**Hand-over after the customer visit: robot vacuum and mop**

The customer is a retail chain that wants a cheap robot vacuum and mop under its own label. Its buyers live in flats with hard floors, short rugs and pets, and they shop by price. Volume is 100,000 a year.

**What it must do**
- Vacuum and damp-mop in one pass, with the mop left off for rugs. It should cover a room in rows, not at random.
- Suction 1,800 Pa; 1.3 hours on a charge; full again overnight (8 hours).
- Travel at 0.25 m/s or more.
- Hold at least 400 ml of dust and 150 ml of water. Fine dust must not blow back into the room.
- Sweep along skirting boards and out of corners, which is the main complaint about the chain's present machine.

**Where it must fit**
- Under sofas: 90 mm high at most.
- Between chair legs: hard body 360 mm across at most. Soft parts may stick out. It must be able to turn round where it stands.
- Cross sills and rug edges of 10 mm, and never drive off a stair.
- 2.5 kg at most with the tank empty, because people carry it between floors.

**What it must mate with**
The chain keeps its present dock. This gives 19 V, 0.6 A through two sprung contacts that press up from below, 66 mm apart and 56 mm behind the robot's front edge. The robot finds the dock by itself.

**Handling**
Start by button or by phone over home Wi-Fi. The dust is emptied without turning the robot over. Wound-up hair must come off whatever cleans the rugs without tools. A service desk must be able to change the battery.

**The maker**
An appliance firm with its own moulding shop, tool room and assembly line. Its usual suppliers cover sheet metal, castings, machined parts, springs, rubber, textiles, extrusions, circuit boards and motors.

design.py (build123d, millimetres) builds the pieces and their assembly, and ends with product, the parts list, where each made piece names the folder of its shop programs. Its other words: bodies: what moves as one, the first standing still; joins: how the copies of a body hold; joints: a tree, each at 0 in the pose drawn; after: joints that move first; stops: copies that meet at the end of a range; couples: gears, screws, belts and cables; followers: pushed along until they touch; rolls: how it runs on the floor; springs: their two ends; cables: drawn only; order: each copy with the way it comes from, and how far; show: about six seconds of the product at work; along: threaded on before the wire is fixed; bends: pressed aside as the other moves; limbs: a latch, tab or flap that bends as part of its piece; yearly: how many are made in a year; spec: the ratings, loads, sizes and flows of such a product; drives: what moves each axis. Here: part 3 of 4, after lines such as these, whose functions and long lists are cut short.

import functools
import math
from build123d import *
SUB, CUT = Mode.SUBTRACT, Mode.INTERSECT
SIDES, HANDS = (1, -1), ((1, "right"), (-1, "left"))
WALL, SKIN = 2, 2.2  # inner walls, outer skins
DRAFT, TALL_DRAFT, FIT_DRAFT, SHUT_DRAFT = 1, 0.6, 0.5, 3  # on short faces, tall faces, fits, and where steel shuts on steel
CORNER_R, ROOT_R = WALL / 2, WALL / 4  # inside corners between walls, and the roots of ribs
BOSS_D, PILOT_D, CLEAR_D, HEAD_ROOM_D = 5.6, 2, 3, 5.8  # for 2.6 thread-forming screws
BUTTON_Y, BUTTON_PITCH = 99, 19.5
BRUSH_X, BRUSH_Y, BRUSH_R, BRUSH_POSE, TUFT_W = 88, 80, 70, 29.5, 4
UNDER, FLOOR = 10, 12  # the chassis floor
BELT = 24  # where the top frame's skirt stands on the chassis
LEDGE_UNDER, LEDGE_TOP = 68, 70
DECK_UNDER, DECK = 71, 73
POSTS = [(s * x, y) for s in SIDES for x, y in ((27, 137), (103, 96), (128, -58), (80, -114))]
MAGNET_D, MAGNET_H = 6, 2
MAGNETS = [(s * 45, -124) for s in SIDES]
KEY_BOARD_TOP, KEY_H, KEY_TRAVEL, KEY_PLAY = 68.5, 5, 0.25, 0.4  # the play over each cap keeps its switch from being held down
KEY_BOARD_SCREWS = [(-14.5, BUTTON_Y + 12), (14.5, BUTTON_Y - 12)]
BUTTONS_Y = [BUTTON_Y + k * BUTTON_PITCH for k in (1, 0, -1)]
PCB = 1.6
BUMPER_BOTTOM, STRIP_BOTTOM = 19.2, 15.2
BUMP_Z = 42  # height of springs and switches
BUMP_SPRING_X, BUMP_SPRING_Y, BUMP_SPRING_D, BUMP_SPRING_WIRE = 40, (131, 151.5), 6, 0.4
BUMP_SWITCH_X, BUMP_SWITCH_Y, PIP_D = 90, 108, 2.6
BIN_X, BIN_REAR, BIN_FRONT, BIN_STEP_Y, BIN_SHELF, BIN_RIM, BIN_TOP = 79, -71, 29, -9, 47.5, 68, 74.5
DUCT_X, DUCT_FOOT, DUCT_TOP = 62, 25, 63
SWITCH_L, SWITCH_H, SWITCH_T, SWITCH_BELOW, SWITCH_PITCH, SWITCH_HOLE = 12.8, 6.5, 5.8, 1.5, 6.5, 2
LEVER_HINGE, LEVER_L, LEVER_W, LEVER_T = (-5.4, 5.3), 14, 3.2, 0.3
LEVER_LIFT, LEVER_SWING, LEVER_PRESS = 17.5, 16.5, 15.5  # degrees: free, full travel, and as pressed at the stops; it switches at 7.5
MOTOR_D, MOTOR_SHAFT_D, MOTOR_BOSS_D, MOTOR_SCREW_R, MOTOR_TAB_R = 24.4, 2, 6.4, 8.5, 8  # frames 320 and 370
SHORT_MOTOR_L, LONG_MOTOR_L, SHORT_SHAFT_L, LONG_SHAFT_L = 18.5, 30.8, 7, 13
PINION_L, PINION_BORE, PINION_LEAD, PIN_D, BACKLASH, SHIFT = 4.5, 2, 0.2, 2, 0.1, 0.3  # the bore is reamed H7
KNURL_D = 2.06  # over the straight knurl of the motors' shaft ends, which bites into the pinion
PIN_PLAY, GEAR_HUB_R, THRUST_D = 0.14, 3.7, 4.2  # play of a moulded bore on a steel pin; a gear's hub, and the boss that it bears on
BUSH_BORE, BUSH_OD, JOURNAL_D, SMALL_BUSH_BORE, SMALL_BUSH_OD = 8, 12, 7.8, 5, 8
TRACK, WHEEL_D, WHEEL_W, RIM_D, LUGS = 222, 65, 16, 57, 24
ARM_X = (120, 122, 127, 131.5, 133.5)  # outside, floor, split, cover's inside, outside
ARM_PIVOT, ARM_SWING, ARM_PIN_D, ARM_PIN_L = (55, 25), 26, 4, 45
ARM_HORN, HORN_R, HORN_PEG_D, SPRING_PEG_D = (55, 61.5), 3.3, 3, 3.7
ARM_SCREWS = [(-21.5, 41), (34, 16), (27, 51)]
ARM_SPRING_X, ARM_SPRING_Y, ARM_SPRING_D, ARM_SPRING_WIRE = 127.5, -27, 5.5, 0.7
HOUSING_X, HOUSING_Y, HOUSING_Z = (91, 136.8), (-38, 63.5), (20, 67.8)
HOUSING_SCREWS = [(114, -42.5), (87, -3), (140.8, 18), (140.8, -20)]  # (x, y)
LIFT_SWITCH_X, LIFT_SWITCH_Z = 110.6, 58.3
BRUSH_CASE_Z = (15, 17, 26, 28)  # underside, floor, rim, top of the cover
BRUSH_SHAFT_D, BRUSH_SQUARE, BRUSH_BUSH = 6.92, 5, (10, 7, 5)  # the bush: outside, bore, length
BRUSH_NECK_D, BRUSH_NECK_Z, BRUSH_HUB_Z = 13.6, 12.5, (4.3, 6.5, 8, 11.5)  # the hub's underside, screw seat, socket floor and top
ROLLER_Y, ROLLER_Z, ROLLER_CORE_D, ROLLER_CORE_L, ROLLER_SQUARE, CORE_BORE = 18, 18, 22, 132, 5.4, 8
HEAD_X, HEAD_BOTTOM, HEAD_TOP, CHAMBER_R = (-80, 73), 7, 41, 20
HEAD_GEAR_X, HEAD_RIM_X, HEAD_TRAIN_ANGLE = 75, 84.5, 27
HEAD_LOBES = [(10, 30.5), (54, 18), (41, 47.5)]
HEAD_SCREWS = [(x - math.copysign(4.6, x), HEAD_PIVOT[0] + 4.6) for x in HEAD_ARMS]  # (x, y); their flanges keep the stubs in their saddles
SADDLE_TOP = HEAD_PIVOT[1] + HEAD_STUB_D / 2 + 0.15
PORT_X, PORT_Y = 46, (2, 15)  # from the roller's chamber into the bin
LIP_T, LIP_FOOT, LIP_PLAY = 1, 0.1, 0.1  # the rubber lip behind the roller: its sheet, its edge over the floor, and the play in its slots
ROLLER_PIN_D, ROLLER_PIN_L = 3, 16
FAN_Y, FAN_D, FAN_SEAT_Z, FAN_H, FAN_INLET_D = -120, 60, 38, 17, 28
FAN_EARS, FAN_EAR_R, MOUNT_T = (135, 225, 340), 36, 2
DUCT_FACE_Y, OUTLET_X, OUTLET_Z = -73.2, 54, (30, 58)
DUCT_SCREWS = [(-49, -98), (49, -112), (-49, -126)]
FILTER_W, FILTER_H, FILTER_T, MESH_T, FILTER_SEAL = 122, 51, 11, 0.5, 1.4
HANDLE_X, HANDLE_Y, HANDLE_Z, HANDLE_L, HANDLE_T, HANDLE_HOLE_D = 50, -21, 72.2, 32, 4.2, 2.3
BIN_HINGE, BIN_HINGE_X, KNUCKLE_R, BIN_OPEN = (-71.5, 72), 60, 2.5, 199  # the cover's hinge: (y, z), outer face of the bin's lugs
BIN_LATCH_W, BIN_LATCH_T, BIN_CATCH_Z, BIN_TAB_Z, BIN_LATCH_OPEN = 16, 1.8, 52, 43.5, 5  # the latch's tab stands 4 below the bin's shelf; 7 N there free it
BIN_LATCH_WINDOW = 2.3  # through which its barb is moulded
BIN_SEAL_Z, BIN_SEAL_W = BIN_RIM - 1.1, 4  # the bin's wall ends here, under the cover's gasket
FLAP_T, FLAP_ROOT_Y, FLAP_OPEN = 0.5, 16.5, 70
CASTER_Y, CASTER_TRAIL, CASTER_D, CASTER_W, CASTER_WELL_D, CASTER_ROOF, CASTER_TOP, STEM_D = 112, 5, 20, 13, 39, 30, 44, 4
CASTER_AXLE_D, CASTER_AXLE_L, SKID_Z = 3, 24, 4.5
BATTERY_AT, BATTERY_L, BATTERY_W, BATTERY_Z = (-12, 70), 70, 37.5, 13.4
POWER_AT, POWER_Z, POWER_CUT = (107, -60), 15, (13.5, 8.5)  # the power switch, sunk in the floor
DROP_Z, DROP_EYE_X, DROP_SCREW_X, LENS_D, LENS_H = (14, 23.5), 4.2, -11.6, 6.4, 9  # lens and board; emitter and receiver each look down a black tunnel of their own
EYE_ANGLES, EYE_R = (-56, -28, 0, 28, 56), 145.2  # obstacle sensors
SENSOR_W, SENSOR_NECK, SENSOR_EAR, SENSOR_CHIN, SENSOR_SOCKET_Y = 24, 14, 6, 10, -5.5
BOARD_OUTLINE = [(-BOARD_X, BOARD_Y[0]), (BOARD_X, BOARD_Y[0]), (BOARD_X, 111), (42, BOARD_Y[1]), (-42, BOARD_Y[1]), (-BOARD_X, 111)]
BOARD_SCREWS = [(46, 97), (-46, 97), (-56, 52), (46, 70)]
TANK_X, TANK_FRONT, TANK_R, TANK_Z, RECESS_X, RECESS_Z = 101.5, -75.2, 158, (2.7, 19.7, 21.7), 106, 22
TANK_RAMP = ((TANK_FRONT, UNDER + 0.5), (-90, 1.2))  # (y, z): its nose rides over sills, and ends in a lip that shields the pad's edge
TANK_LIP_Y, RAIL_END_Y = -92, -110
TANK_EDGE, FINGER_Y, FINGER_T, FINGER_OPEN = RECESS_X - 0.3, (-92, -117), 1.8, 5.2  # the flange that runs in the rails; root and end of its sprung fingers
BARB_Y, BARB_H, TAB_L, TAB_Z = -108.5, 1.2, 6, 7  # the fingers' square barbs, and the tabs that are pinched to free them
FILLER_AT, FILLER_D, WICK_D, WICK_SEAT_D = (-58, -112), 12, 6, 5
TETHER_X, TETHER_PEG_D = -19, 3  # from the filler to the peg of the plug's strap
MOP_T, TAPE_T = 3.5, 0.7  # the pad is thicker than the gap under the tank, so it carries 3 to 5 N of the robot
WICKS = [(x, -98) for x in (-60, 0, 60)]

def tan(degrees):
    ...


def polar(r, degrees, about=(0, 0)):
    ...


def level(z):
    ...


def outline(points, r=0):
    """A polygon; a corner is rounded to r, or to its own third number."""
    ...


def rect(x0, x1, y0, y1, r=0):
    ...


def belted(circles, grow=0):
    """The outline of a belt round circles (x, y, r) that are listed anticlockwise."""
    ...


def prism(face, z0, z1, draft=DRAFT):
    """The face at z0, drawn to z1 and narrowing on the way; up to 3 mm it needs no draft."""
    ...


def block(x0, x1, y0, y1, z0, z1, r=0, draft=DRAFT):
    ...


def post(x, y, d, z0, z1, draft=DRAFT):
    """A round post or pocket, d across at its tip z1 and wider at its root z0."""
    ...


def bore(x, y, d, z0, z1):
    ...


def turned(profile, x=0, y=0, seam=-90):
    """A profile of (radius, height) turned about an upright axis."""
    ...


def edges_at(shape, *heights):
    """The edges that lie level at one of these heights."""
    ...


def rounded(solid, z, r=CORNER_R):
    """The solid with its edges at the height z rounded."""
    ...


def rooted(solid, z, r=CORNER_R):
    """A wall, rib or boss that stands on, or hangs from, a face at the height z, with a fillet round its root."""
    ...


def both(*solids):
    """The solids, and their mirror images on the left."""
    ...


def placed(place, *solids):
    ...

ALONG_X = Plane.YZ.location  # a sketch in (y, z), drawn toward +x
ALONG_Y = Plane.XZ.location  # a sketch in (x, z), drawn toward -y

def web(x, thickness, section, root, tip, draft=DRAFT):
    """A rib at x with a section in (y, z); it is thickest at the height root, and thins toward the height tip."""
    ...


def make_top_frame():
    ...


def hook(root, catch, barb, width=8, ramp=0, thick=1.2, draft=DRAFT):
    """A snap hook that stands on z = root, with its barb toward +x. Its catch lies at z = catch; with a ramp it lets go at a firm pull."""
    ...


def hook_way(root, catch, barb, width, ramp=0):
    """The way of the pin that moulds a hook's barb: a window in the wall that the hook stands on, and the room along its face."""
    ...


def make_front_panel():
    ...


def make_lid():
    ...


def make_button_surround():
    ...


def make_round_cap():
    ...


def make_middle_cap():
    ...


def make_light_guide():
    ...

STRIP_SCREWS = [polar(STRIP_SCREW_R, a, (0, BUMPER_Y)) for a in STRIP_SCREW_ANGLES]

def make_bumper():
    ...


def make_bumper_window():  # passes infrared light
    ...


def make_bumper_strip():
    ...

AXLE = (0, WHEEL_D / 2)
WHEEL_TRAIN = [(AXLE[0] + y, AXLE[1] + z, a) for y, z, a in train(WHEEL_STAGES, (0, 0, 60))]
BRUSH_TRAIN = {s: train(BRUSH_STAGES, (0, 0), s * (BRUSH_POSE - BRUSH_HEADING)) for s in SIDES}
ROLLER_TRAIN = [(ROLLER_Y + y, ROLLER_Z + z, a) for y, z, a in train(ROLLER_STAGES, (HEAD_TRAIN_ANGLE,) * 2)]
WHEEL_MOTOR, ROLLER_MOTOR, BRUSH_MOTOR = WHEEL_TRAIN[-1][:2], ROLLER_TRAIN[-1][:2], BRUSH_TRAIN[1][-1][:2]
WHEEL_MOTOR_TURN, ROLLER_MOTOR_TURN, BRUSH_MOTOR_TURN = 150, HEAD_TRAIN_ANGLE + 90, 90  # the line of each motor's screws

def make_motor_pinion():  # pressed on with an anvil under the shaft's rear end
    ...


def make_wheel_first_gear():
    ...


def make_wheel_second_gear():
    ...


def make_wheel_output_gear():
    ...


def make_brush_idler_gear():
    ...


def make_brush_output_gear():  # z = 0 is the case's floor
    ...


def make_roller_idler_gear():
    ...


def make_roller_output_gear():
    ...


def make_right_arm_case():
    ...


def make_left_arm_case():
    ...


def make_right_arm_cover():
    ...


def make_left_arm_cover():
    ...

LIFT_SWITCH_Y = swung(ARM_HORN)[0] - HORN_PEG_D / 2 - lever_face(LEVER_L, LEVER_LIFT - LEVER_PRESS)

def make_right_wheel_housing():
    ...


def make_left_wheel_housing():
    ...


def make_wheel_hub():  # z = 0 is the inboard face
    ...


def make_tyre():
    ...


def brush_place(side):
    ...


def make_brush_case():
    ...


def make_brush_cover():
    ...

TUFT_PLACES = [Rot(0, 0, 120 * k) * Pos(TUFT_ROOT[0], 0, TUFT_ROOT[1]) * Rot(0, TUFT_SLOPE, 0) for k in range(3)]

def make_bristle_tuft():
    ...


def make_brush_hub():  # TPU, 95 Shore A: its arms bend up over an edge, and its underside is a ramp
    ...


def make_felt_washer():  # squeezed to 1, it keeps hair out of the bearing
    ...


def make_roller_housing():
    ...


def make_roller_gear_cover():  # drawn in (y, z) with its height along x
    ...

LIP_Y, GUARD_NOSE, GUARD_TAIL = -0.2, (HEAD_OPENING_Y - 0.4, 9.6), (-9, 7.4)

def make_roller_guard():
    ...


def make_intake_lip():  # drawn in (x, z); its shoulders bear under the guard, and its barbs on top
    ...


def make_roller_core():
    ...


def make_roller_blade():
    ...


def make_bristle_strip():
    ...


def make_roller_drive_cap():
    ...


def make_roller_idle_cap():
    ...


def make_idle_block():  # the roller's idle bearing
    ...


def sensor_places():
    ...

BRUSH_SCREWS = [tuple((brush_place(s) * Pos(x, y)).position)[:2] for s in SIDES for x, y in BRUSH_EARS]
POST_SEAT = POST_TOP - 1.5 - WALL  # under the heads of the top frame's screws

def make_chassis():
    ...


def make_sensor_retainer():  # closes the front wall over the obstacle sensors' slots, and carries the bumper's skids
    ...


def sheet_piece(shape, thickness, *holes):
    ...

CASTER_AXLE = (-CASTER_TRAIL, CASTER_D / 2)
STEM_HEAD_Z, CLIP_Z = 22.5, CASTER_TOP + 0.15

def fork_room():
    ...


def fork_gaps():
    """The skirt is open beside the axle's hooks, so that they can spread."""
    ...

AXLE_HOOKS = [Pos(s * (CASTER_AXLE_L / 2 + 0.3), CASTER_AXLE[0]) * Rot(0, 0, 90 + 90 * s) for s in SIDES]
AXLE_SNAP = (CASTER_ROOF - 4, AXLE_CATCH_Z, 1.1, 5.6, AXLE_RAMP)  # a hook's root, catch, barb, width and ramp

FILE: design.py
@functools.cache
def make_caster_fork():
    roof, (y, z), r = CASTER_ROOF - 4, CASTER_AXLE, (CASTER_AXLE_D + PIN_PLAY) / 2
    cheek = outline([(-12, roof), (-10.5, 6.5, 1.5), (-7, SKID_Z), (3, SKID_Z, 3), (14.4, 13.5), (14.4, roof)])  # its front edge lifts the nose over a threshold
    with BuildPart() as fork:
        add(post(0, 0, 35.8, 13.5, roof + WALL))
        fillet(fork.edges().group_by(Axis.Z)[-1], 1.5)
        add([fork_room(), fork_gaps()], mode=SUB)
        add(both(rooted(web(CASTER_W / 2 + 1.4, 2.4, cheek, roof, 0, TALL_DRAFT), roof, 0.8) & bore(0, 0, 35, 0, CASTER_ROOF)))
        add([rooted(post(0, 0, 7.8, roof, STEM_HEAD_Z), roof), bore(0, 0, 7.8, roof + WALL, CASTER_ROOF)])
        add([bore(0, 0, STEM_D - 0.05, STEM_HEAD_Z, CASTER_ROOF), ALONG_X * prism(belted([(y, z - PIN_PLAY / 2, r), (y, 0, r + 0.2)]), -11, 11, 0)], mode=SUB)
        add([place * hook_way(*AXLE_SNAP) for place in AXLE_HOOKS], mode=SUB)
        add([place * hook(*AXLE_SNAP, draft=SHUT_DRAFT) for place in AXLE_HOOKS])
    return fork.part


def make_caster_roller():
    r, half, hole = CASTER_D / 2, CASTER_W / 2, (CASTER_AXLE_D + PIN_PLAY) / 2
    with BuildPart() as roller:
        with BuildSketch(Plane.XZ):
            with BuildLine():
                ThreePointArc((r - 1.6, -half), (r, 0), (r - 1.6, half))
                side = [(r - 1.6, half), (r - 2.9, half), (r - 3.05, 0.9), (3.25, 0.9), (3.1, half), (hole, half)]
                Polyline(*side, *[(x, -z) for x, z in side[::-1]])
            make_face()
        revolve(axis=Axis.Z)
    return roller.part


STEM_TOP, STEM_HEAD, GROOVE = CLIP_Z + 2.5, (7, 1.3), (3.2, 0.65)  # groove for a DIN 6799 clip 3.2
STEM_PROFILE = [(0, STEM_HEAD_Z - STEM_HEAD[1]), (STEM_HEAD[0] / 2 - 0.3, STEM_HEAD_Z - STEM_HEAD[1]), (STEM_HEAD[0] / 2, STEM_HEAD_Z - STEM_HEAD[1] + 0.3), (STEM_HEAD[0] / 2, STEM_HEAD_Z),
                (STEM_D / 2, STEM_HEAD_Z), (STEM_D / 2, STEM_TOP - 0.4), (STEM_D / 2 - 0.4, STEM_TOP), (0, STEM_TOP)]


def make_caster_stem():
    with BuildPart() as stem:
        add(turned(STEM_PROFILE))
        add(turned([(GROOVE[0] / 2, CLIP_Z), (STEM_D, CLIP_Z), (STEM_D, CLIP_Z + GROOVE[1]), (GROOVE[0] / 2, CLIP_Z + GROOVE[1])]), mode=SUB)
    return stem.part


# ======================================================================== bin, filter and fan duct

@functools.cache
def bin_shape(inset):
    with BuildPart() as shape:
        add(block(-BIN_X + inset, BIN_X - inset, BIN_REAR + inset, BIN_FRONT - inset, BIN_RIM, FLOOR + inset, 6 - inset))
        add(block(-100, 100, BIN_STEP_Y - inset - 1, 60, FLOOR, BIN_SHELF + inset), mode=SUB)  # it steps over the roller
        knee = min(edges_at(shape.part, BIN_SHELF + inset), key=lambda edge: edge.center().Y)
        fillet(knee, CORNER_R + inset)
        shelf_edge = max(edges_at(shape.part, BIN_SHELF + inset), key=lambda edge: edge.center().Y)  # its round runs on down both sides of the step
        fillet([shelf_edge, *edges_at(shape.part, FLOOR + inset)], CORNER_R + WALL - inset)
    return shape.part


def bin_inlet():
    return block(-PORT_X, PORT_X, *PORT_Y, BIN_SHELF, BIN_SHELF + WALL, 3)


def bin_outlet():
    return ALONG_Y * block(-OUTLET_X, OUTLET_X, *OUTLET_Z, -BIN_REAR + 1, -BIN_REAR - 3.4, 3)


BIN_WALL_Y = BIN_REAR + WALL + (BIN_RIM - FLOOR - WALL) * tan(DRAFT)  # inside of the rear wall, at the floor
FILTER_PLACE = Pos(0, BIN_WALL_Y + FILTER_SEAL, FLOOR + WALL) * Rot(DRAFT, 0, 0) * Pos(0, 0, FILTER_H / 2) * Rot(-90, 0, 0)
FILTER_WINDOW = sorted(FLOOR + WALL + FILTER_H / 2 - z for z in OUTLET_Z)


BIN_LUG_X, BIN_EAR_X = (BIN_HINGE_X - 4, BIN_HINGE_X), (BIN_HINGE_X + 0.3, BIN_HINGE_X + 3.3)
LATCH = Pos(0, BIN_FRONT + 1.35) * Rot(0, 0, -90)


def knuckle(x0, x1, *corners):
    """A knuckle of the cover's hinge: round about the pin, and carried down to these corners (y, z), the rear one first."""
    y, z = BIN_HINGE
    with BuildSketch() as section:
        with Locations(BIN_HINGE):
            Circle(KNUCKLE_R)
        add(outline([*corners, (y + KNUCKLE_R, z)]))
    return web((x0 + x1) / 2, x1 - x0, section.face(), corners[-1][1] - 3, BIN_TOP + 1, FIT_DRAFT)


def hinge_hole(d, span):
    return ALONG_X * bore(*BIN_HINGE, d, span[0] - 0.1, span[1] + 0.1)


@functools.cache
def make_dust_bin():
    rear = BIN_HINGE[0] - KNUCKLE_R
    with BuildPart() as tub:
        add([bin_shape(0), block(-BIN_LATCH_W / 2 - 0.5, BIN_LATCH_W / 2 + 0.5, BIN_FRONT - 1.2, BIN_FRONT + 1.2, BIN_RIM, BIN_CATCH_Z)])  # with the catch for the cover's latch
        split(bisect_by=level(BIN_SEAL_Z), keep=Keep.BOTTOM)
        add(both(knuckle(*BIN_LUG_X, (rear, BIN_HINGE[1]), (rear, BIN_SEAL_Z), (BIN_REAR + 0.3, BIN_SEAL_Z - 3), (BIN_REAR + WALL, BIN_SEAL_Z - 0.5))))
        add([bin_shape(WALL), bin_inlet(), *both(hinge_hole(PIN_D, BIN_LUG_X))], mode=SUB)
        front = BIN_WALL_Y + FILTER_SEAL + FILTER_T + MESH_T + 0.05
        lip, inner, outer = (FILTER_W / 2 + u for u in (-3, 0.1, 2.3))
        plan = outline([(inner, BIN_REAR + 1.2), (outer, BIN_REAR + 1.2), (outer, front + 2), (lip, front + 2), (lip, front), (inner, front, ROOT_R)])
        for k, top in enumerate((56, 64)):  # guides of the filter; its key passes over the low one only, so it goes in one way
            add(both(prism(plan, FLOOR + WALL, top, TALL_DRAFT))[k])
            fillet([edge for edge in tub.edges(Select.NEW) if edge.center().Z < top - 1], CORNER_R)
        add(bin_outlet(), mode=SUB)
    return tub.part


def make_inlet_flap():  # stuck to the bin's shelf by its front edge: the air lifts it, and it falls shut when the fan stops
    return sheet_piece(rect(-PORT_X - 2, PORT_X + 2, PORT_Y[0] - 2, FLAP_ROOT_Y + 7, 3), FLAP_T)


def bin_outline(inset):
    return rect(-BIN_X + inset, BIN_X - inset, BIN_REAR + inset, BIN_FRONT - inset, max(6 - inset, CORNER_R))


def make_cover_gasket():  # soft closed-cell sponge, squeezed by a quarter with 9 N; it passes inside the hinge's lugs
    lugs = [rect(s * (BIN_LUG_X[0] - 0.1), s * (BIN_LUG_X[1] + 0.1), BIN_REAR - 1, BIN_REAR + WALL) for s in SIDES]
    return sheet_piece(bin_outline(0.2), 1.5, bin_outline(BIN_SEAL_W), *lugs)


def latch_window():
    return LATCH * block(0, BIN_LATCH_WINDOW, -BIN_LATCH_W / 2 - 0.7, BIN_LATCH_W / 2 + 0.7, BIN_RIM, BIN_RIM + WALL)


@functools.cache
def make_bin_cover():
    top, catch, rear = BIN_RIM + WALL, BIN_CATCH_Z - 0.05, BIN_HINGE[0] - KNUCKLE_R
    with BuildPart() as cover:
        add(block(-BIN_X - 0.5, BIN_X + 0.5, BIN_REAR, BIN_FRONT + 3.4, BIN_RIM, top, 6))
        with BuildPart():  # a raised border round the handle; it stops the open cover against the bin's lugs
            add(rooted(prism(bin_outline(3), top, BIN_TOP), top, 0.8))
            add([rounded(prism(bin_outline(4.6), BIN_TOP, top), top, 0.8), block(-90, 90, HANDLE_Y - 3, HANDLE_Y + 3, BIN_TOP, top)], mode=SUB)
        with BuildPart():  # the lip that locates the gasket
            add(rooted(prism(bin_outline(BIN_SEAL_W + ROOT_R), BIN_RIM, BIN_RIM - 2.4), BIN_RIM, ROOT_R))
            add(rounded(prism(bin_outline(BIN_SEAL_W + ROOT_R + 1.2), BIN_RIM, BIN_RIM - 2.4), BIN_RIM, ROOT_R), mode=SUB)
        _, y, z = (FILTER_PLACE * Pos(0, -FILTER_H / 2, FILTER_T + MESH_T)).position
        finger = [(BIN_REAR + BIN_SEAL_W + 1.2, BIN_RIM), (BIN_REAR + BIN_SEAL_W + 1.2, z + 0.3), (y + 0.04, z + 0.3), (y + 0.08, z - 1.6), (y + 1.6, z - 3.6), (y + 3.4, z - 3.6), (y + 4, BIN_RIM)]
        add(both(rooted(web(40, 1.6, outline(finger), BIN_RIM, z - 4), BIN_RIM, ROOT_R)))  # these hold the filter down, and press its upper edge onto its gasket
        add(both(block(HANDLE_X + 0.3, HANDLE_X + 3.3, HANDLE_Y - 3, HANDLE_Y + 3, top, BIN_TOP)))
        add([latch_window(), *both(block(BIN_LUG_X[0] - 0.3, BIN_EAR_X[0], BIN_REAR - 1, BIN_REAR + WALL + 0.2, BIN_RIM, top))], mode=SUB)
        add(both(knuckle(*BIN_EAR_X, (rear, BIN_HINGE[1]), (rear - 0.1, BIN_RIM), (BIN_REAR + WALL, BIN_RIM))))  # the ears stand on the parting face
        with BuildPart():  # the latch, with a square barb and a tab below it
            section = [(-BIN_LATCH_T, BIN_RIM), (0, BIN_RIM), (0.17, catch), (1.35, catch), (1.35, catch - 0.5), (-0.1, catch - 2.8), (-0.25, BIN_TAB_Z), (0.3 - BIN_LATCH_T, BIN_TAB_Z)]
            add(LATCH * ALONG_Y * prism(outline(section), -BIN_LATCH_W / 2, BIN_LATCH_W / 2, 0))
            add(LATCH * block(-6, 6, -BIN_LATCH_W / 2, BIN_LATCH_W / 2, BIN_RIM, BIN_TAB_Z - 1, draft=SHUT_DRAFT), mode=CUT)
        add(both(ALONG_X * bore(HANDLE_Y, HANDLE_Z, PIN_D, HANDLE_X, HANDLE_X + 4), hinge_hole(HANDLE_HOLE_D, BIN_EAR_X)), mode=SUB)
    return cover.part


def make_bin_handle():  # its pivot is the x axis
    with BuildPart() as handle:
        with BuildSketch(level(-HANDLE_T / 2)):
            add(outline([(-HANDLE_X, 3), (-HANDLE_X, -HANDLE_L, 12), (HANDLE_X, -HANDLE_L, 12), (HANDLE_X, 3), (HANDLE_X - 7, 3), (HANDLE_X - 7, 8 - HANDLE_L, 5), (7 - HANDLE_X, 8 - HANDLE_L, 5), (7 - HANDLE_X, 3)]))
        extrude(amount=HANDLE_T)
        add(ALONG_X * prism(belted([(0, 0, HANDLE_T / 2), (-60, 0, HANDLE_T / 2)]), -60, 60, 0), mode=CUT)
        add(block(12 - HANDLE_X, HANDLE_X - 12, 2 - HANDLE_L, 6 - HANDLE_L, -HANDLE_T / 2, 0, 1.5), mode=SUB)  # cored from below
        add(ALONG_X * bore(0, 0, HANDLE_HOLE_D, -60, 60), mode=SUB)
    return handle.part


def filter_outline(inset):
    return rect(-FILTER_W / 2 + inset, FILTER_W / 2 - inset, -FILTER_H / 2 + inset, FILTER_H / 2 - inset, max(3 - inset, 0.6))


def make_filter_frame():  # z = 0 faces the fan
    with BuildPart() as frame:
        add(prism(filter_outline(0), 0, FILTER_T, TALL_DRAFT))
        add(block(FILTER_W / 2 - 1, FILTER_W / 2 + 3, 2.6 - FILTER_H / 2, 6.6 - FILTER_H / 2, 0, 2.5))  # key
        add(rounded(prism(filter_outline(1.6), FILTER_T, 1.5, TALL_DRAFT), 1.5, 0.75), mode=SUB)
        add([block(x0, x0 + (2 * OUTLET_X - 6) / 3, *FILTER_WINDOW, 0, 1.5, 2) for x0 in (-OUTLET_X + k * (2 * OUTLET_X + 3) / 3 for k in range(3))], mode=SUB)
    return frame.part


def make_hepa_pack():
    half, pleats = FILTER_W / 2 - 1.8, 34
    folds = [(-half + k * half / pleats, 8.2 - 6.7 * (k % 2)) for k in range(2 * pleats + 1)]
    with BuildPart() as pack:
        with BuildSketch(Plane.XZ):
            Polygon(*folds, *[(x, z + 0.8) for x, z in folds[::-1]], align=None)
        extrude(amount=FILTER_H / 2 - 2.2, both=True)
    return pack.part


def make_filter_sponge():
    return sheet_piece(filter_outline(1.7), 2)

def make_filter_mesh():
    return sheet_piece(filter_outline(0.2), MESH_T)


def port_gasket(half_x, y0, y1, width, thickness):
    return sheet_piece(rect(-half_x - width, half_x + width, y0 - width, y1 + width, 3 + width / 2), thickness, rect(-half_x, half_x, y0, y1, 3))


def make_filter_gasket():
    return port_gasket(OUTLET_X, *FILTER_WINDOW, 4, 2)


def inlet_lip(grow, z0):
    """The flared sleeve over the head's port, from z0 up; it reaches 0.5 into the bin's shelf."""
    height = BIN_SHELF + 0.5 - HEAD_TOP
    with BuildPart() as sleeve:
        for z in (z0, height):
            out = grow + 4.5 * z / height
            with BuildSketch(level(z)):
                add(rect(-PORT_X - out, PORT_X + out, PORT_Y[0] - out, PORT_Y[1] + out, 3 + out))
        loft()
    return sleeve.part


def make_inlet_gasket():  # a soft lip that seals under the bin, and folds as the head rises
    with BuildPart() as gasket:
        add(inlet_lip(2.5, 0))
        add([inlet_lip(1.5, 0.9), block(-PORT_X, PORT_X, *PORT_Y, 0, 0.9, 3)], mode=SUB)
    return gasket.part


def make_outlet_gasket():  # closed-cell EPDM sponge, 10 kPa at a quarter's squeeze: it presses on the bin with 12 N
    return port_gasket(OUTLET_X, *OUTLET_Z, 4, 4)


FAN_SCREWS = [polar(FAN_EAR_R, a, (0, FAN_Y)) for a in FAN_EARS]


def duct_plan(inset):
    """A mouth behind the bin, and a channel that runs under the fan."""
    side, end = 43 - inset, FAN_Y - 32 + inset
    return [rect(-DUCT_X + inset, DUCT_X - inset, DUCT_FACE_Y - 13 + inset, DUCT_FACE_Y - inset, max(4 - inset, 1)),
            outline([(side, DUCT_FACE_Y - 5), (-side, DUCT_FACE_Y - 5), (-side, end, 20 - inset), (side, end, 20 - inset)], 3.5)]


def duct_shape(inset):
    mouth, channel = duct_plan(inset)
    top, seat = DUCT_TOP - inset, FAN_SEAT_Z - inset
    with BuildPart() as shape:
        add(rounded(prism(mouth, DUCT_FOOT, top, TALL_DRAFT), top, CORNER_R if inset else 1.5))  # a larger round would narrow the gasket's seat
        add(rounded(prism(channel, DUCT_FOOT, seat), seat, CORNER_R + WALL - inset))
        fillet([edge for edge in shape.edges(Select.NEW) if edge.center().Z > DUCT_FOOT + 1], CORNER_R + inset)
    return [shape.solid()]


def make_duct_gasket():  # squeezed to 1 between duct and chassis
    with BuildPart() as gasket:
        with BuildSketch():
            add(duct_plan(0))
            add(duct_plan(4), mode=SUB)
        extrude(amount=1.5)
    return gasket.part


def duct_cap_rooms():
    return [post(x, y, BOSS_D + 0.3, BELT, BELT + 6) for x, y in DUCT_SCREWS]


def duct_grille():
    width = 2 * OUTLET_X / 9
    return [ALONG_Y * block(x + 0.9, x + width - 0.9, *OUTLET_Z, -DUCT_FACE_Y - 0.5, -DUCT_FACE_Y + 2.5, 1.5) for x in (-OUTLET_X + k * width for k in range(9))]


@functools.cache
def make_fan_duct():
    with BuildPart() as duct:
        add(duct_shape(0) + [prism(belted([(x, y, 4.8), (math.copysign(42, x), y, 1.2)]), DUCT_FOOT, BELT + 8) for x, y in DUCT_SCREWS])
        add(duct_shape(WALL) + duct_cap_rooms(), mode=SUB)
        add([rooted(post(x, y, BOSS_D - 0.4, FAN_SEAT_Z - WALL, FAN_SEAT_Z - 7), FAN_SEAT_Z - WALL, ROOT_R) for x, y in FAN_SCREWS])
        add([bore(x, y, BOSS_D - 0.4, FAN_SEAT_Z, FAN_SEAT_Z + MOUNT_T) for x, y in FAN_SCREWS])
        add([bore(0, FAN_Y, FAN_INLET_D + 3, FAN_SEAT_Z - WALL, FAN_SEAT_Z), *duct_grille()] + [bore(x, y, PILOT_D, FAN_SEAT_Z + MOUNT_T, FAN_SEAT_Z - 5.5) for x, y in FAN_SCREWS] + [bore(x, y, CLEAR_D, BELT, BELT + 8) for x, y in DUCT_SCREWS], mode=SUB)
    return duct.part


def fan_foot():
    with BuildSketch() as foot:
        Circle(FAN_D / 2 - 1)
        add([belted([(*polar(FAN_EAR_R, a), 3.6), (*polar(FAN_EAR_R - 12, a), 6)]) for a in FAN_EARS])
    return foot.face()


def make_fan_mount():  # damps the blower's housing; its bead, squeezed by a fifth, seals the inlet
    r = FAN_INLET_D / 2
    with BuildPart() as mount:
        add([bore(0, 0, FAN_D - 2, 0, MOUNT_T), bore(0, 0, FAN_INLET_D + 2.9, 0, -WALL)])
        add(turned([(r + 2, MOUNT_T), (r + 3.4, MOUNT_T), (r + 3, MOUNT_T + 0.5), (r + 2.4, MOUNT_T + 0.5)]))
        add(bore(0, 0, FAN_INLET_D, -WALL, MOUNT_T), mode=SUB)
    return mount.part


# ======================================================================== water tank and mop

def tank_shape(inset, z0, z1):
    with BuildPart() as shape:
        add(block(-TANK_X + inset, TANK_X - inset, -170, TANK_FRONT - inset, z0, z1, 5 - inset))
        add(post(0, 0, 2 * (TANK_R - inset - abs(z0 - z1) * tan(DRAFT) * (abs(z0 - z1) > 3)), z0, z1), mode=CUT)
    return shape.part


def under_tank(inset):
    """What lies under the tray's ramp, lip and floor, or under their inner faces."""
    (y0, z0), (y1, z1) = TANK_RAMP
    slope = (z0 - z1) / (y0 - y1)
    lift = inset * math.hypot(1, slope)
    floor = TANK_Z[0] + inset
    toe = [(y1 + (floor - z1 - lift) / slope, floor)] if inset else [(y1, z1), (TANK_LIP_Y, z1), (TANK_LIP_Y, floor)]
    return ALONG_X * prism(outline([(y0 + 2, -5), (y0 + 2, z0 + lift + 2 * slope), *toe, (-200, floor), (-200, -5)]), -150, 150, 0)


def tank_room():
    with BuildPart() as room:
        add(tank_shape(1.8, TANK_Z[1], TANK_Z[0]))
        add(under_tank(1.8), mode=SUB)
        fillet([edge for edge in room.edges() if edge.center().Z < TANK_Z[1] - 1], 0.9)
    return room.part


@functools.cache
def make_tank_tray():
    bottom, rim, _ = TANK_Z
    with BuildPart() as tray:
        add(tank_shape(0, rim, 0))
        add([under_tank(0), tank_room()], mode=SUB)
        add(both(rooted(block(19.3, 20.7, -145, -102, bottom + 1.8, rim, draft=TALL_DRAFT), bottom + 1.8, ROOT_R)))  # baffles
        add([rooted(bore(x, y, WICK_SEAT_D + 3, bottom + 1.8, bottom + 4.3), bottom + 1.8, ROOT_R) for x, y in WICKS])
        add([bore(x, y, WICK_SEAT_D, bottom, bottom + 4.3) for x, y in WICKS], mode=SUB)
    return tray.part


def filler_outline(grow):
    """The well for the plug, its strap, and a fingertip beyond its tab."""
    x, y = FILLER_AT
    return belted([(x + TETHER_X, y, 7), (x + 21, y, 12)], grow)


def filler_well():
    return prism(filler_outline(0), TANK_Z[2], TANK_Z[1] - 0.2)


def flange_noses():
    """The lead-ins under the front ends of the flange."""
    return both(ALONG_X * prism(outline([(TANK_FRONT - 4, TANK_Z[1]), (TANK_FRONT + 0.5, TANK_Z[1]), (TANK_FRONT + 0.5, TANK_Z[1] + 1.2)]), TANK_X + 0.1, RECESS_X, 0))


@functools.cache
def make_tank_top():
    _, rim, top = TANK_Z
    edge, (root, end), (x, y) = TANK_EDGE, FINGER_Y, FILLER_AT
    with BuildPart() as cover:
        with BuildSketch(level(rim)):
            add(rect(-edge, edge, -170, TANK_FRONT, 3))
            Circle(TANK_R, mode=CUT)
            for s in SIDES:  # a sprung finger in each side of the flange, with a square barb that drops into a notch of the chassis
                add(outline([(s * (edge - 0.5), BARB_Y + 6), (s * (edge + BARB_H), BARB_Y + 1), (s * (edge + BARB_H), BARB_Y), (s * (edge - 0.5), BARB_Y)]))
                add([rect(s * (TANK_X + 0.1), s * (edge - FINGER_T), -130, root, 1), rect(s * (TANK_X + 1), s * (edge + 1), -130, end)], mode=SUB)
        extrude(amount=top - rim)
        add(ALONG_X * prism(outline([(TANK_FRONT, top, CORNER_R), (-170, top), (-170, rim), (TANK_FRONT, rim)]), -150, 150, 0), mode=CUT)  # its front edge clears the round of the chassis's recess
        add(both(block(edge - FINGER_T, edge, end, end + TAB_L, rim, TAB_Z, draft=TALL_DRAFT)))
        add(flange_noses(), mode=SUB)
        with BuildPart():  # the tongue that locates it for welding
            add(tank_shape(1.9, rim, rim - 1.5))
            add(tank_shape(3.1, rim, rim - 1.5), mode=SUB)
        add(prism(filler_outline(1.8), rim, rim - 2.2))
        add([filler_well(), bore(x, y, FILLER_D, rim - 3, top)], mode=SUB)
        add(bore(x + TETHER_X, y, TETHER_PEG_D, rim - 0.2, top - 0.2))
    return cover.part


def make_tank_plug():  # its bead catches under the filler, and it peels out by its tab; z = 0 is the floor of the filler's well
    r = FILLER_D / 2
    with BuildPart() as plug:
        add(turned([(0, 0.3), (r - 2, 0.3), (r - 1.9, -4.5), (r - 0.5, -4.5), (r + 0.35, -3.2), (r + 0.35, -2.6), (r + 0.15, -2.1), (r + 0.15, 0), (r + 2.5, 0), (r + 2.5, 1.8), (0, 1.8)]))
        add([prism(belted([(r, 0, 5), (18, 0, 5)]), 0.8, 1.8), block(TETHER_X, -r - 1, -1.5, 1.5, 0.8, 1.8), bore(TETHER_X, 0, TETHER_PEG_D + 4, 0, 1.8)])  # tab, strap and eye
        add([bore(0, 0, 1.4, 0, 2), bore(TETHER_X, 0, TETHER_PEG_D - 0.4, 0, 2)], mode=SUB)  # the small hole lets air in as the water drips out
    return plug.part


@functools.cache
def make_drip_wick():
    return sheet_piece(Face(Wire.make_circle(WICK_D / 2)), 5)


def make_mop_pad():
    with BuildSketch() as shape:
        add(rect(-TANK_X, TANK_X, -170, TANK_LIP_Y - 0.5, 4))
        Circle(TANK_R, mode=CUT)
        fillet(shape.vertices().group_by(Axis.Y)[0], 10)
    return sheet_piece(shape.face(), MOP_T)


@functools.cache
def make_hook_and_loop():
    return sheet_piece(rect(-15, 15, -10, 10, 2), TAPE_T)


# ======================================================================== circuit boards, bare

def board(shape, holes=()):
    return sheet_piece(shape, PCB, *[Pos(x, y) * Face(Wire.make_circle(d / 2)) for x, y, d in holes])


KEY_BOARD_OUTLINE = [(-19, 64), (19, 64), (19, 126), (-19, 126)]
SENSOR_HALF = [(SENSOR_NECK / 2 - 0.2, -SENSOR_CHIN), (SENSOR_NECK / 2 - 0.2, 0), (SENSOR_W / 2, 0), (SENSOR_W / 2, SENSOR_EAR)]
SENSOR_OUTLINE = SENSOR_HALF + [(-x, y) for x, y in SENSOR_HALF[::-1]]
DROP_BOARD_W = 9.6
KEY_PADS = [(-15.5, 68 + 3 * k) for k in range(6)]
ENCODER_D, ENCODER_HOLES = 26, [(0, 0, MOTOR_BOSS_D + 0.4), (0, MOTOR_TAB_R, 2), (0, -MOTOR_TAB_R, 2)]


def make_main_board():
    return board(outline(BOARD_OUTLINE, 2), [(x, y, CLEAR_D) for x, y in BOARD_SCREWS])


def make_button_board():
    return board(outline(KEY_BOARD_OUTLINE, 2), [(x, y, CLEAR_D) for x, y in KEY_BOARD_SCREWS])


@functools.cache
def make_sensor_board():
    return board(outline(SENSOR_OUTLINE, 0.5))


@functools.cache
def make_drop_sensor_board():
    return board(rect(DROP_SCREW_X - 3.6, 8.6, -DROP_BOARD_W / 2, DROP_BOARD_W / 2, 2.5), [(DROP_SCREW_X, 0, CLEAR_D)])


@functools.cache
def make_encoder_board():
    return board(Face(Wire.make_circle(ENCODER_D / 2)), ENCODER_HOLES)



def motor_can(length):
    """The front face is z = 0, the tapped holes lie along x and the solder tabs along y. With plus on the tab at +y, it turns clockwise seen from the front."""
    r, boss = MOTOR_D / 2, MOTOR_BOSS_D / 2
    with BuildPart() as can:
        add(turned([(0, 1.7), (boss, 1.7, 0.4), (boss, 0), (r, 0, 0.8), (r, -length), (boss, -length), (boss, -length - 1.5, 0.4), (0, -length - 1.5)]))
        add([block(-0.8, 0.8, s * MOTOR_TAB_R - 0.2, s * MOTOR_TAB_R + 0.2, -length, -length - 3) for s in SIDES])
        add([bore(0, 0, MOTOR_SHAFT_D + 0.06, 2, -length - 2)] + [bore(s * MOTOR_SCREW_R, 0, 2, 0, -3) for s in SIDES], mode=SUB)
    return can.part


@functools.cache
def make_short_motor_can():
    return motor_can(SHORT_MOTOR_L)


def make_long_motor_can():
    return motor_can(LONG_MOTOR_L)


def rod(d, z0, z1, ease=0.2):
    with BuildPart() as pin:
        add(bore(0, 0, d, z0, z1))
        chamfer(pin.edges().filter_by(GeomType.CIRCLE), ease)
    return pin.part


def motor_shaft(z0, z1):  # its knurl is drawn as a plain band
    with BuildPart() as shaft:
        add([rod(MOTOR_SHAFT_D, z0, z1 - 1), rod(KNURL_D, z1 - PINION_L - 0.2, z1)])
    return shaft.part


def ring(outside, inside, height):
    with BuildPart() as part:
        add(rod(outside, 0, height))
        add(bore(0, 0, inside, 0, height), mode=SUB)
    return part.part


def coil(outside, wire, length):
    return sheet_piece(Face(Wire.make_circle(outside / 2)), length, Face(Wire.make_circle(outside / 2 - wire)))


@functools.cache
def screw(d, length, head_d, head_h, point):
    """A pan head screw with a cross recess; z = 0 is the face under its head."""
    with BuildPart() as part:
        add(turned([(0, head_h), (head_d / 2, head_h, 0.45 * head_h), (head_d / 2, 0), (d / 2, 0), (d / 2, point - length), (max(d / 2 - point, 0.1 * d), -length), (0, -length)]))
        add([Rot(0, 0, a) * block(-0.5 * d, 0.5 * d, -0.12 * d, 0.12 * d, head_h, 0.4 * head_h) for a in (0, 90)], mode=SUB)
    return part.part


def make_flange_screw():  # 2.6 x 6, flange 10
    with BuildPart() as part:
        add([Pos(0, 0, 0.7) * screw(2.6, 6.7, 4.9, 2.16, 2.08), bore(0, 0, 10, 0, 0.7)])
    return part.part


def grooved(d, z0, z1):
    """A shank with three rolled grooves; the ridges beside them stand 0.15 over its diameter, and bite into a hole of that diameter."""
    with BuildPart() as shank:
        with BuildSketch(level(z0)):
            Circle(d / 2)
            for side in SIDES:
                with PolarLocations((d + 0.15) / 2 - 0.07 * d, 3, start_angle=17 * side - 90):
                    Circle(0.07 * d)
            with PolarLocations(d / 2, 3, start_angle=-90):
                Rectangle(0.2 * d, 0.2 * d, rotation=45, mode=SUB)
        extrude(amount=z1 - z0)
    return shank.part


@functools.cache
def make_handle_pin():  # ISO 8746 2 x 8; z = 0 is the face under its head
    with BuildPart() as pin:
        add([grooved(PIN_D, -7.4, 0), turned([(0, 1.2), (1.75, 1.2, 1.1), (1.75, 0), (0, 0)]), turned([(0, -7.4), (0.98, -7.4), (0.76, -8), (0, -8)])])
    return pin.part


def make_roller_pin():
    with BuildPart() as pin:
        add([grooved(ROLLER_PIN_D, 0, 6.5), rod(ROLLER_PIN_D, 6.5, ROLLER_PIN_L, 0.3)])
    return pin.part


def make_clip():  # DIN 6799 3.2
    return sheet_piece(Face(Wire.make_circle(3.5)), 0.6, Face(Wire.make_circle(1.6)), outline([(0, -1.3), (4, -1.6), (4, 1.6), (0, 1.3)]))


def make_blower_housing():
    r = FAN_D / 2
    with BuildPart() as housing:
        add([prism(fan_foot(), 0, 2), bore(0, 0, FAN_D, 0, FAN_H), block(0, r + 4, 10, r - 0.5, 0, FAN_H, draft=0), turned([(0, FAN_H), (14, FAN_H), (14, FAN_H + 10, 1.5), (0, FAN_H + 10)])])
        add([bore(0, 0, FAN_D - 3, 1.5, FAN_H - 1.5), block(0, r + 5, 11.5, r - 2, 1.5, FAN_H - 1.5, draft=0), bore(0, 0, FAN_INLET_D, 0, 2), bore(0, 0, 3.06, 2, FAN_H + 8)], mode=SUB)
        add([bore(*polar(FAN_EAR_R, a), CLEAR_D, 0, 2) for a in FAN_EARS], mode=SUB)
    return housing.part


def make_blower_impeller():  # it turns clockwise seen from above, toward the housing's outlet
    top, r = FAN_H - 2.2, FAN_D / 2 - 5
    with BuildPart() as impeller:
        add([turned([(0, 7), (3, 7), (9, top - 1), (r, top - 1), (r, top), (0, top)]), bore(0, 0, 3, top, FAN_H + 7.5)])
        add([Rot(0, 0, 40 * k) * prism(outline([(12, 0), (13, 0), (21.4, 12), (20.6, 12.5)]), 2.5, top - 0.5, 0) for k in range(9)])
    return impeller.part


def make_battery():  # four 18650 cells and their protection board in a sleeve
    with BuildPart() as pack:
        with BuildSketch(Plane.YZ):
            with Locations((0, BATTERY_W / 2)):
                RectangleRounded(BATTERY_W, BATTERY_W, 9.3)
        extrude(amount=BATTERY_L / 2, both=True)
    return pack.part


@functools.cache
def make_microswitch_case():
    top, plunger = SWITCH_H - SWITCH_BELOW, -1.5
    with BuildPart() as case:
        add(block(-SWITCH_L / 2, SWITCH_L / 2, -SWITCH_BELOW, top, 0, SWITCH_T, 0.4, 0))
        add([block(x - 0.25, x + 0.25, -SWITCH_BELOW - 3.5, 0, SWITCH_T / 2 - 0.6, SWITCH_T / 2 + 0.6) for x in (-5.08, 0, 5.08)])  # terminals
        add([bore(*LEVER_HINGE, 2, z, z + 1.1) for z in (0, SWITCH_T - 1.1)])  # ears
        add([bore(s * SWITCH_PITCH / 2, 0, SWITCH_HOLE, 0, SWITCH_T) for s in SIDES] + [block(plunger - 1.65, plunger + 1.25, top - 2.8, top, 2.05, 3.75)], mode=SUB)
        add(bore(*LEVER_HINGE, 1.3, 0.4, SWITCH_T - 0.4), mode=SUB)
    return case.part


@functools.cache
def make_microswitch_lever():
    z0, z1 = (SWITCH_T - LEVER_W) / 2, (SWITCH_T + LEVER_W) / 2
    with BuildPart() as lever:
        add(placed(Pos(*LEVER_HINGE) * Rot(0, 0, LEVER_LIFT), bore(0, 0, 1.2, 0.5, SWITCH_T - 0.5), block(0, LEVER_L, -LEVER_T / 2, LEVER_T / 2, z0, z1, draft=0)))
        add(ALONG_Y * bore(-1.5, SWITCH_T / 2, 1.6, -4, -6.4))  # plunger
    return lever.part


@functools.cache
def make_key_body():  # tactile switch 6 x 6
    with BuildPart() as body:
        add([block(-3, 3, -3, 3, 0, 3.5, draft=0)] + [block(-4.5, 4.5, s * 2.25 - 0.35, s * 2.25 + 0.35, 0, 0.3) for s in SIDES])
        add(bore(0, 0, 3.7, 2.7 - KEY_TRAVEL, 3.5), mode=SUB)
    return body.part


def make_power_switch_housing():  # rocker switch 15 x 10.5; z = 0 is the panel's face
    length, width = POWER_CUT
    with BuildPart() as housing:
        add([block(-7.5, 7.5, -5.25, 5.25, 0, 1.5, 1), block(-length / 2 + 0.15, length / 2 - 0.15, -width / 2 + 0.15, width / 2 - 0.15, 0, -10.5, draft=0)])
        add(both(ALONG_Y * prism(outline([(length / 2 - 0.2, -SKIN), (length / 2 + 0.55, -SKIN - 0.4), (length / 2 - 0.2, -6.8)]), -1.9, 1.9, 0)))  # snap wedges
        add([block(x - 0.4, x + 0.4, -1.4, 1.4, -10.5, -16.5, draft=0) for x in (0, 5)])  # tabs
        add([block(-5.6, 5.6, -3.4, 3.4, -4, 1.5, draft=0), ALONG_Y * bore(0, 0.75, 1.3, -3.85, 3.85)], mode=SUB)
    return housing.part


def make_power_switch_rocker():  # its pivot is the y axis
    with BuildPart() as rocker:
        with BuildSketch(Plane.XZ):
            Circle(5.45)
            add(outline([(0, 1.05), (6, 2.2), (6, -2), (-6, -2), (-6, 2.2)]), mode=CUT)
        extrude(amount=3.25, both=True)
        add(ALONG_Y * bore(0, 0, 1.2, -3.8, 3.8))
    return rocker.part


# ======================================================================== places

FLIP = Rot(180, 0, 0)


def across(x, at, way, turn=0):
    """A place at x and (y, z), with the piece's z axis pointing right (way 1) or left (-1)."""
    return ALONG_X * Pos(*at[:2], x) * Rot(0, 0, turn) * Rot(90 - 90 * way, 0, 0)


def from_above(points, z):
    return [Pos(x, y, z) for x, y in points]


def from_below(points, z):
    return [Pos(x, y, z) * FLIP for x, y in points]


def point(place, x=0, y=0, z=0):
    return [round(v, 3) for v in (place * Pos(x, y, z)).position]


WHEEL_MOTORS = [across(s * ARM_X[0], WHEEL_MOTOR, s, WHEEL_MOTOR_TURN) for s in SIDES]
BRUSH_MOTORS = [brush_place(s) * Pos(*BRUSH_MOTOR, BRUSH_CASE_Z[3]) * Rot(0, 0, BRUSH_MOTOR_TURN) * FLIP for s in SIDES]
HEAD_MOTOR = across(HEAD_X[1] - WALL, ROLLER_MOTOR, 1, ROLLER_MOTOR_TURN)
WHEEL_GEARS = [[across(s * ARM_X[1], shaft, s, shaft[2]) for s in SIDES] for shaft in WHEEL_TRAIN]
BRUSH_GEARS = [[brush_place(s) * Pos(*BRUSH_TRAIN[s][k][:2], BRUSH_CASE_Z[1]) * Rot(0, 0, BRUSH_TRAIN[s][k][2]) for s in SIDES] for k in range(3)]
HEAD_GEARS = [across(HEAD_GEAR_X, shaft, 1, shaft[2]) for shaft in ROLLER_TRAIN]
PINIONS = [g * Pos(0, 0, 0.3) for g in WHEEL_GEARS[3]] + [g * Pos(0, 0, 4.2 + PINION_L) * FLIP for g in BRUSH_GEARS[2]] + [HEAD_GEARS[2] * Pos(0, 0, 4.5)]
SHORT_BUSHES = [g * Pos(0, 0, ARM_X[2] - ARM_X[1]) for g in WHEEL_GEARS[0]] + [HEAD_GEARS[0] * Pos(0, 0, -4)]
WHEELS = [across(s * (TRACK - WHEEL_W) / 2, AXLE, s) for s in SIDES]
BRUSHES = [Pos(s * BRUSH_X, BRUSH_Y) * Rot(0, 0, 90 + s * (BRUSH_POSE - 90)) for s in SIDES]
ROLLER = across(0, (ROLLER_Y, ROLLER_Z), 1)
ROLLER_ENDS = [ROLLER * Pos(0, 0, ROLLER_CORE_L / 2), ROLLER * FLIP * Pos(0, 0, ROLLER_CORE_L / 2)]
CASTER, FAN = Pos(0, CASTER_Y), Pos(0, FAN_Y, FAN_SEAT_Z + MOUNT_T)
SWITCHES = [Pos(s * x, y, z) * Rot(0, 90 - 90 * s * way, 0) * Pos(0, 0, -SWITCH_T / 2)  # the lift switches' levers point outward, the bumper's inward
            for x, y, z, way in ((LIFT_SWITCH_X, LIFT_SWITCH_Y, LIFT_SWITCH_Z, 1), (BUMP_SWITCH_X, BUMP_SWITCH_Y, BUMP_Z, -1)) for s in SIDES]
POWER_SWITCH = Pos(*POWER_AT, POWER_Z) * FLIP
DROP_BOARDS = [place * Pos(0, 0, DROP_Z[1] + PCB) * FLIP for place in sensor_places()]
EYE_BOARDS = [Rot(0, 0, a + 90) * across(EYE_R, (0, LEDGE_UNDER - 0.2 - SENSOR_EAR), 1) for a in EYE_ANGLES]
ENCODERS = [motor * Pos(0, 0, -SHORT_MOTOR_L) * FLIP for motor in WHEEL_MOTORS]
ARM_SPRING_ENDS = (ARM_SPRING_Y, ARM_HORN[0] - SPRING_PEG_D / 2 + 0.03)  # its hooks reach on through the eye and round the peg, and aren't drawn
FORWARD = Rot(-90, 0, 0)

if __name__ == "__main__":
    short_screw, long_screw = screw(2.6, 8, 4.9, 2.16, 2.08), screw(2.6, 10, 4.9, 2.16, 2.08)
    assembly = Compound(children=[
        Pos() * make_chassis(),  # Chassis-1
        Pos() * make_sensor_retainer(),  # Sensor retainer-1
        Pos() * make_top_frame(),  # Top frame-1
        *[place * long_screw for place in from_below(POSTS, POST_SEAT)],  # Frame screw
        Pos() * make_front_panel(),  # Front panel-1
        Pos() * make_lid(),  # Lid-1
        *[place * rod(MAGNET_D, 0, MAGNET_H) for z in (DECK - MAGNET_H, DECK + 0.3) for place in from_above(MAGNETS, z)],  # Magnet
        Pos() * make_button_surround(),  # Button surround-1
        *[Pos(0, y) * make_round_cap() for y in BUTTONS_Y[::2]],  # Round cap
        Pos(0, BUTTON_Y) * make_middle_cap(),  # Middle cap-1
        Pos() * make_light_guide(),  # Light guide-1
        Pos(0, 0, KEY_BOARD_TOP - PCB) * make_button_board(),  # Button board-1
        *[Pos(0, y, KEY_BOARD_TOP) * make_key_body() for y in BUTTONS_Y],  # Key body
        *[Pos(0, y, KEY_BOARD_TOP) * rod(3.5, 2.7, KEY_H, 0.15) for y in BUTTONS_Y],  # Key plunger
        *[place * short_screw for place in from_below(KEY_BOARD_SCREWS, KEY_BOARD_TOP - PCB)],  # Button board screw
        POWER_SWITCH * make_power_switch_housing(),  # Power switch housing-1
        POWER_SWITCH * Pos(0, 0, 0.75) * Rot(0, 11, 0) * make_power_switch_rocker(),  # Power switch rocker-1

        Pos() * make_bumper(),  # Bumper-1
        Pos() * make_bumper_window(),  # Bumper window-1
        Pos() * make_bumper_strip(),  # Bumper strip-1
        *[place * screw(2.2, 9.5, 4.2, 1.83, 1.76) for place in from_below(STRIP_SCREWS, STRIP_BOTTOM + 1.8)],  # Strip screw
        *[Pos(s * BUMP_SPRING_X, BUMP_SPRING_Y[0], BUMP_Z) * FORWARD * coil(BUMP_SPRING_D, BUMP_SPRING_WIRE, BUMP_SPRING_Y[1] - BUMP_SPRING_Y[0]) for s in SIDES],  # Bumper spring
        *[place * make_microswitch_case() for place in SWITCHES],  # Microswitch case
        *[place * make_microswitch_lever() for place in SWITCHES],  # Microswitch lever

        Pos() * make_right_wheel_housing(),  # Right wheel housing-1
        Pos() * make_left_wheel_housing(),  # Left wheel housing-1
        *[Pos(s * x, y, HOUSING_Z[0] + WALL) * short_screw for s in SIDES for x, y in HOUSING_SCREWS],  # Housing screw
        ALONG_X * make_right_arm_case(),  # Right arm case-1
        ALONG_X * make_left_arm_case(),  # Left arm case-1
        ALONG_X * make_right_arm_cover(),  # Right arm cover-1
        ALONG_X * make_left_arm_cover(),  # Left arm cover-1
        *[across(s * (ARM_X[2] + WALL), at, s) * short_screw for s in SIDES for at in ARM_SCREWS],  # Arm screw
        *[across(s * (sum(HOUSING_X) - ARM_PIN_L) / 2, ARM_PIVOT, s) * rod(ARM_PIN_D, 0, ARM_PIN_L, 0.4) for s in SIDES],  # Arm pin
        *[Pos(s * ARM_SPRING_X, ARM_SPRING_Y, ARM_HORN[1]) * FORWARD * coil(ARM_SPRING_D, ARM_SPRING_WIRE, ARM_SPRING_ENDS[1] - ARM_SPRING_Y) for s in SIDES],  # Arm spring
        *[place * Pos(0, 0, -8.7) * ring(BUSH_OD, BUSH_BORE, 8) for place in WHEEL_GEARS[0]],  # Wheel bush
        *[place * ring(BUSH_OD, BUSH_BORE, 4) for place in SHORT_BUSHES],  # Short bush
        *[place * make_short_motor_can() for place in WHEEL_MOTORS],  # Wheel motor
        *[place * motor_shaft(-SHORT_MOTOR_L - 6, SHORT_SHAFT_L) for place in WHEEL_MOTORS],  # Wheel motor shaft
        *[place * make_encoder_board() for place in ENCODERS],  # Encoder board
        *[place * Pos(0, 0, 3.6) * ring(13, MOTOR_SHAFT_D - 0.03, 2.4) for place in ENCODERS],  # Encoder magnet
        *[place * make_motor_pinion() for place in PINIONS],  # Motor pinion
        *[motor * Pos(s * MOTOR_SCREW_R, 0, WALL) * screw(2, 4, 4, 1.6, 0.24) for motor in (*WHEEL_MOTORS, *BRUSH_MOTORS, HEAD_MOTOR) for s in SIDES],  # Motor screw
        *[place * Pos(0, 0, -1.3) * rod(PIN_D, 0, 12) for place in WHEEL_GEARS[2]],  # Wheel gear pin
        *[place * Pos(0, 0, -3.3) * rod(PIN_D, 0, 14) for place in WHEEL_GEARS[1]],  # Second gear pin
        *[place * make_wheel_first_gear() for place in WHEEL_GEARS[2]],  # Wheel first gear
        *[place * make_wheel_second_gear() for place in WHEEL_GEARS[1]],  # Wheel second gear
        *[place * make_wheel_output_gear() for place in WHEEL_GEARS[0]],  # Wheel output gear
        *[place * make_wheel_hub() for place in WHEELS],  # Wheel hub
        *[place * make_tyre() for place in WHEELS],  # Tyre
        *[place * FLIP * short_screw for place in WHEELS],  # Wheel screw

        *[brush_place(s) * make_brush_case() for s in SIDES],  # Brush case
        *[brush_place(s) * make_brush_cover() for s in SIDES],  # Brush cover
        *[place * long_screw for place in from_above(BRUSH_SCREWS, BRUSH_CASE_Z[3])],  # Brush case screw
        *[place * make_short_motor_can() for place in BRUSH_MOTORS],  # Brush motor
        *[place * motor_shaft(-SHORT_MOTOR_L - 1, SHORT_SHAFT_L) for place in BRUSH_MOTORS],  # Brush motor shaft
        *[place * Pos(0, 0, -3.4) * rod(PIN_D, 0, 14) for place in BRUSH_GEARS[1]],  # Brush gear pin
        *[place * Pos(0, 0, BRUSH_NECK_Z) * ring(*BRUSH_BUSH) for place in BRUSHES],  # Brush bush
        *[place * make_brush_idler_gear() for place in BRUSH_GEARS[1]],  # Brush idler gear
        *[place * make_brush_output_gear() for place in BRUSH_GEARS[0]],  # Brush output gear
        *[place * Pos(0, 0, BRUSH_HUB_Z[3]) * make_felt_washer() for place in BRUSHES],  # Felt washer
        *[place * make_brush_hub() for place in BRUSHES],  # Brush hub
        *[place * tuft * make_bristle_tuft() for place in BRUSHES for tuft in TUFT_PLACES],  # Bristle tuft
        *[place * Pos(0, 0, BRUSH_HUB_Z[1]) * FLIP * short_screw for place in BRUSHES],  # Brush screw

        Pos() * make_roller_housing(),  # Roller housing-1
        *[place * make_flange_screw() for place in from_above(HEAD_SCREWS, SADDLE_TOP)],  # Head screw
        ALONG_X * make_roller_gear_cover(),  # Roller gear cover-1
        *[across(HEAD_RIM_X + WALL, at, 1) * short_screw for at in HEAD_LOBES],  # Gear cover screw
        HEAD_MOTOR * make_long_motor_can(),  # Roller motor-1
        HEAD_MOTOR * motor_shaft(-LONG_MOTOR_L - 1, LONG_SHAFT_L),  # Roller motor shaft-1
        HEAD_GEARS[0] * Pos(0, 0, HEAD_RIM_X - HEAD_GEAR_X) * ring(SMALL_BUSH_OD, SMALL_BUSH_BORE, 3),  # Roller bush-1
        HEAD_GEARS[1] * Pos(0, 0, -2.6) * rod(PIN_D, 0, 14),  # Roller gear pin-1
        HEAD_GEARS[1] * make_roller_idler_gear(),  # Roller idler gear-1
        HEAD_GEARS[0] * make_roller_output_gear(),  # Roller output gear-1
        ROLLER * make_roller_core(),  # Roller core-1
        *[ROLLER * Rot(0, 0, a) * make_roller_blade() for a in (45, 225)],  # Roller blade
        *[ROLLER * Rot(0, 0, a) * make_bristle_strip() for a in (135, 315)],  # Bristle strip
        ROLLER_ENDS[0] * make_roller_drive_cap(),  # Roller drive cap-1
        ROLLER_ENDS[1] * make_roller_idle_cap(),  # Roller idle cap-1
        ROLLER_ENDS[1] * Pos(0, 0, -2.6) * make_roller_pin(),  # Roller pin-1
        ROLLER_ENDS[1] * Pos(0, 0, 4.6) * make_idle_block(),  # Idle block-1
        Pos() * make_roller_guard(),  # Roller guard-1

        Pos(0, LIP_Y + LIP_T / 2) * ALONG_Y * make_intake_lip(),  # Intake lip-1
        Pos(0, 0, HEAD_TOP) * make_inlet_gasket(),  # Inlet gasket-1

        CASTER * make_caster_fork(),  # Caster fork-1
        CASTER * make_caster_stem(),  # Caster stem-1
        CASTER * Pos(0, 0, CLIP_Z) * make_clip(),  # Caster clip-1
        CASTER * across(0, CASTER_AXLE, 1) * make_caster_roller(),  # Caster roller-1
        CASTER * across(-CASTER_AXLE_L / 2, CASTER_AXLE, 1) * rod(CASTER_AXLE_D, 0, CASTER_AXLE_L, 0.3),  # Caster axle-1

        Pos() * make_dust_bin(),  # Dust bin-1
        Pos(0, 0, BIN_SHELF + WALL) * make_inlet_flap(),  # Inlet flap-1
        Pos() * make_bin_cover(),  # Bin cover-1
        Pos(0, 0, BIN_RIM - 1.5) * make_cover_gasket(),  # Cover gasket-1
        *[across(s * BIN_LUG_X[0], BIN_HINGE, -s) * make_handle_pin() for s in SIDES],  # Cover pin
        Pos(0, HANDLE_Y, HANDLE_Z) * make_bin_handle(),  # Bin handle-1
        *[across(s * (HANDLE_X + 3.3), (HANDLE_Y, HANDLE_Z), s) * make_handle_pin() for s in SIDES],  # Handle pin
        FILTER_PLACE * make_filter_frame(),  # Filter frame-1
        FILTER_PLACE * make_hepa_pack(),  # HEPA pleats-1
        FILTER_PLACE * Pos(0, 0, FILTER_T - 2) * make_filter_sponge(),  # Filter sponge-1
        FILTER_PLACE * Pos(0, 0, FILTER_T) * make_filter_mesh(),  # Filter mesh-1
        FILTER_PLACE * Pos(0, 0, -2) * make_filter_gasket(),  # Filter gasket-1
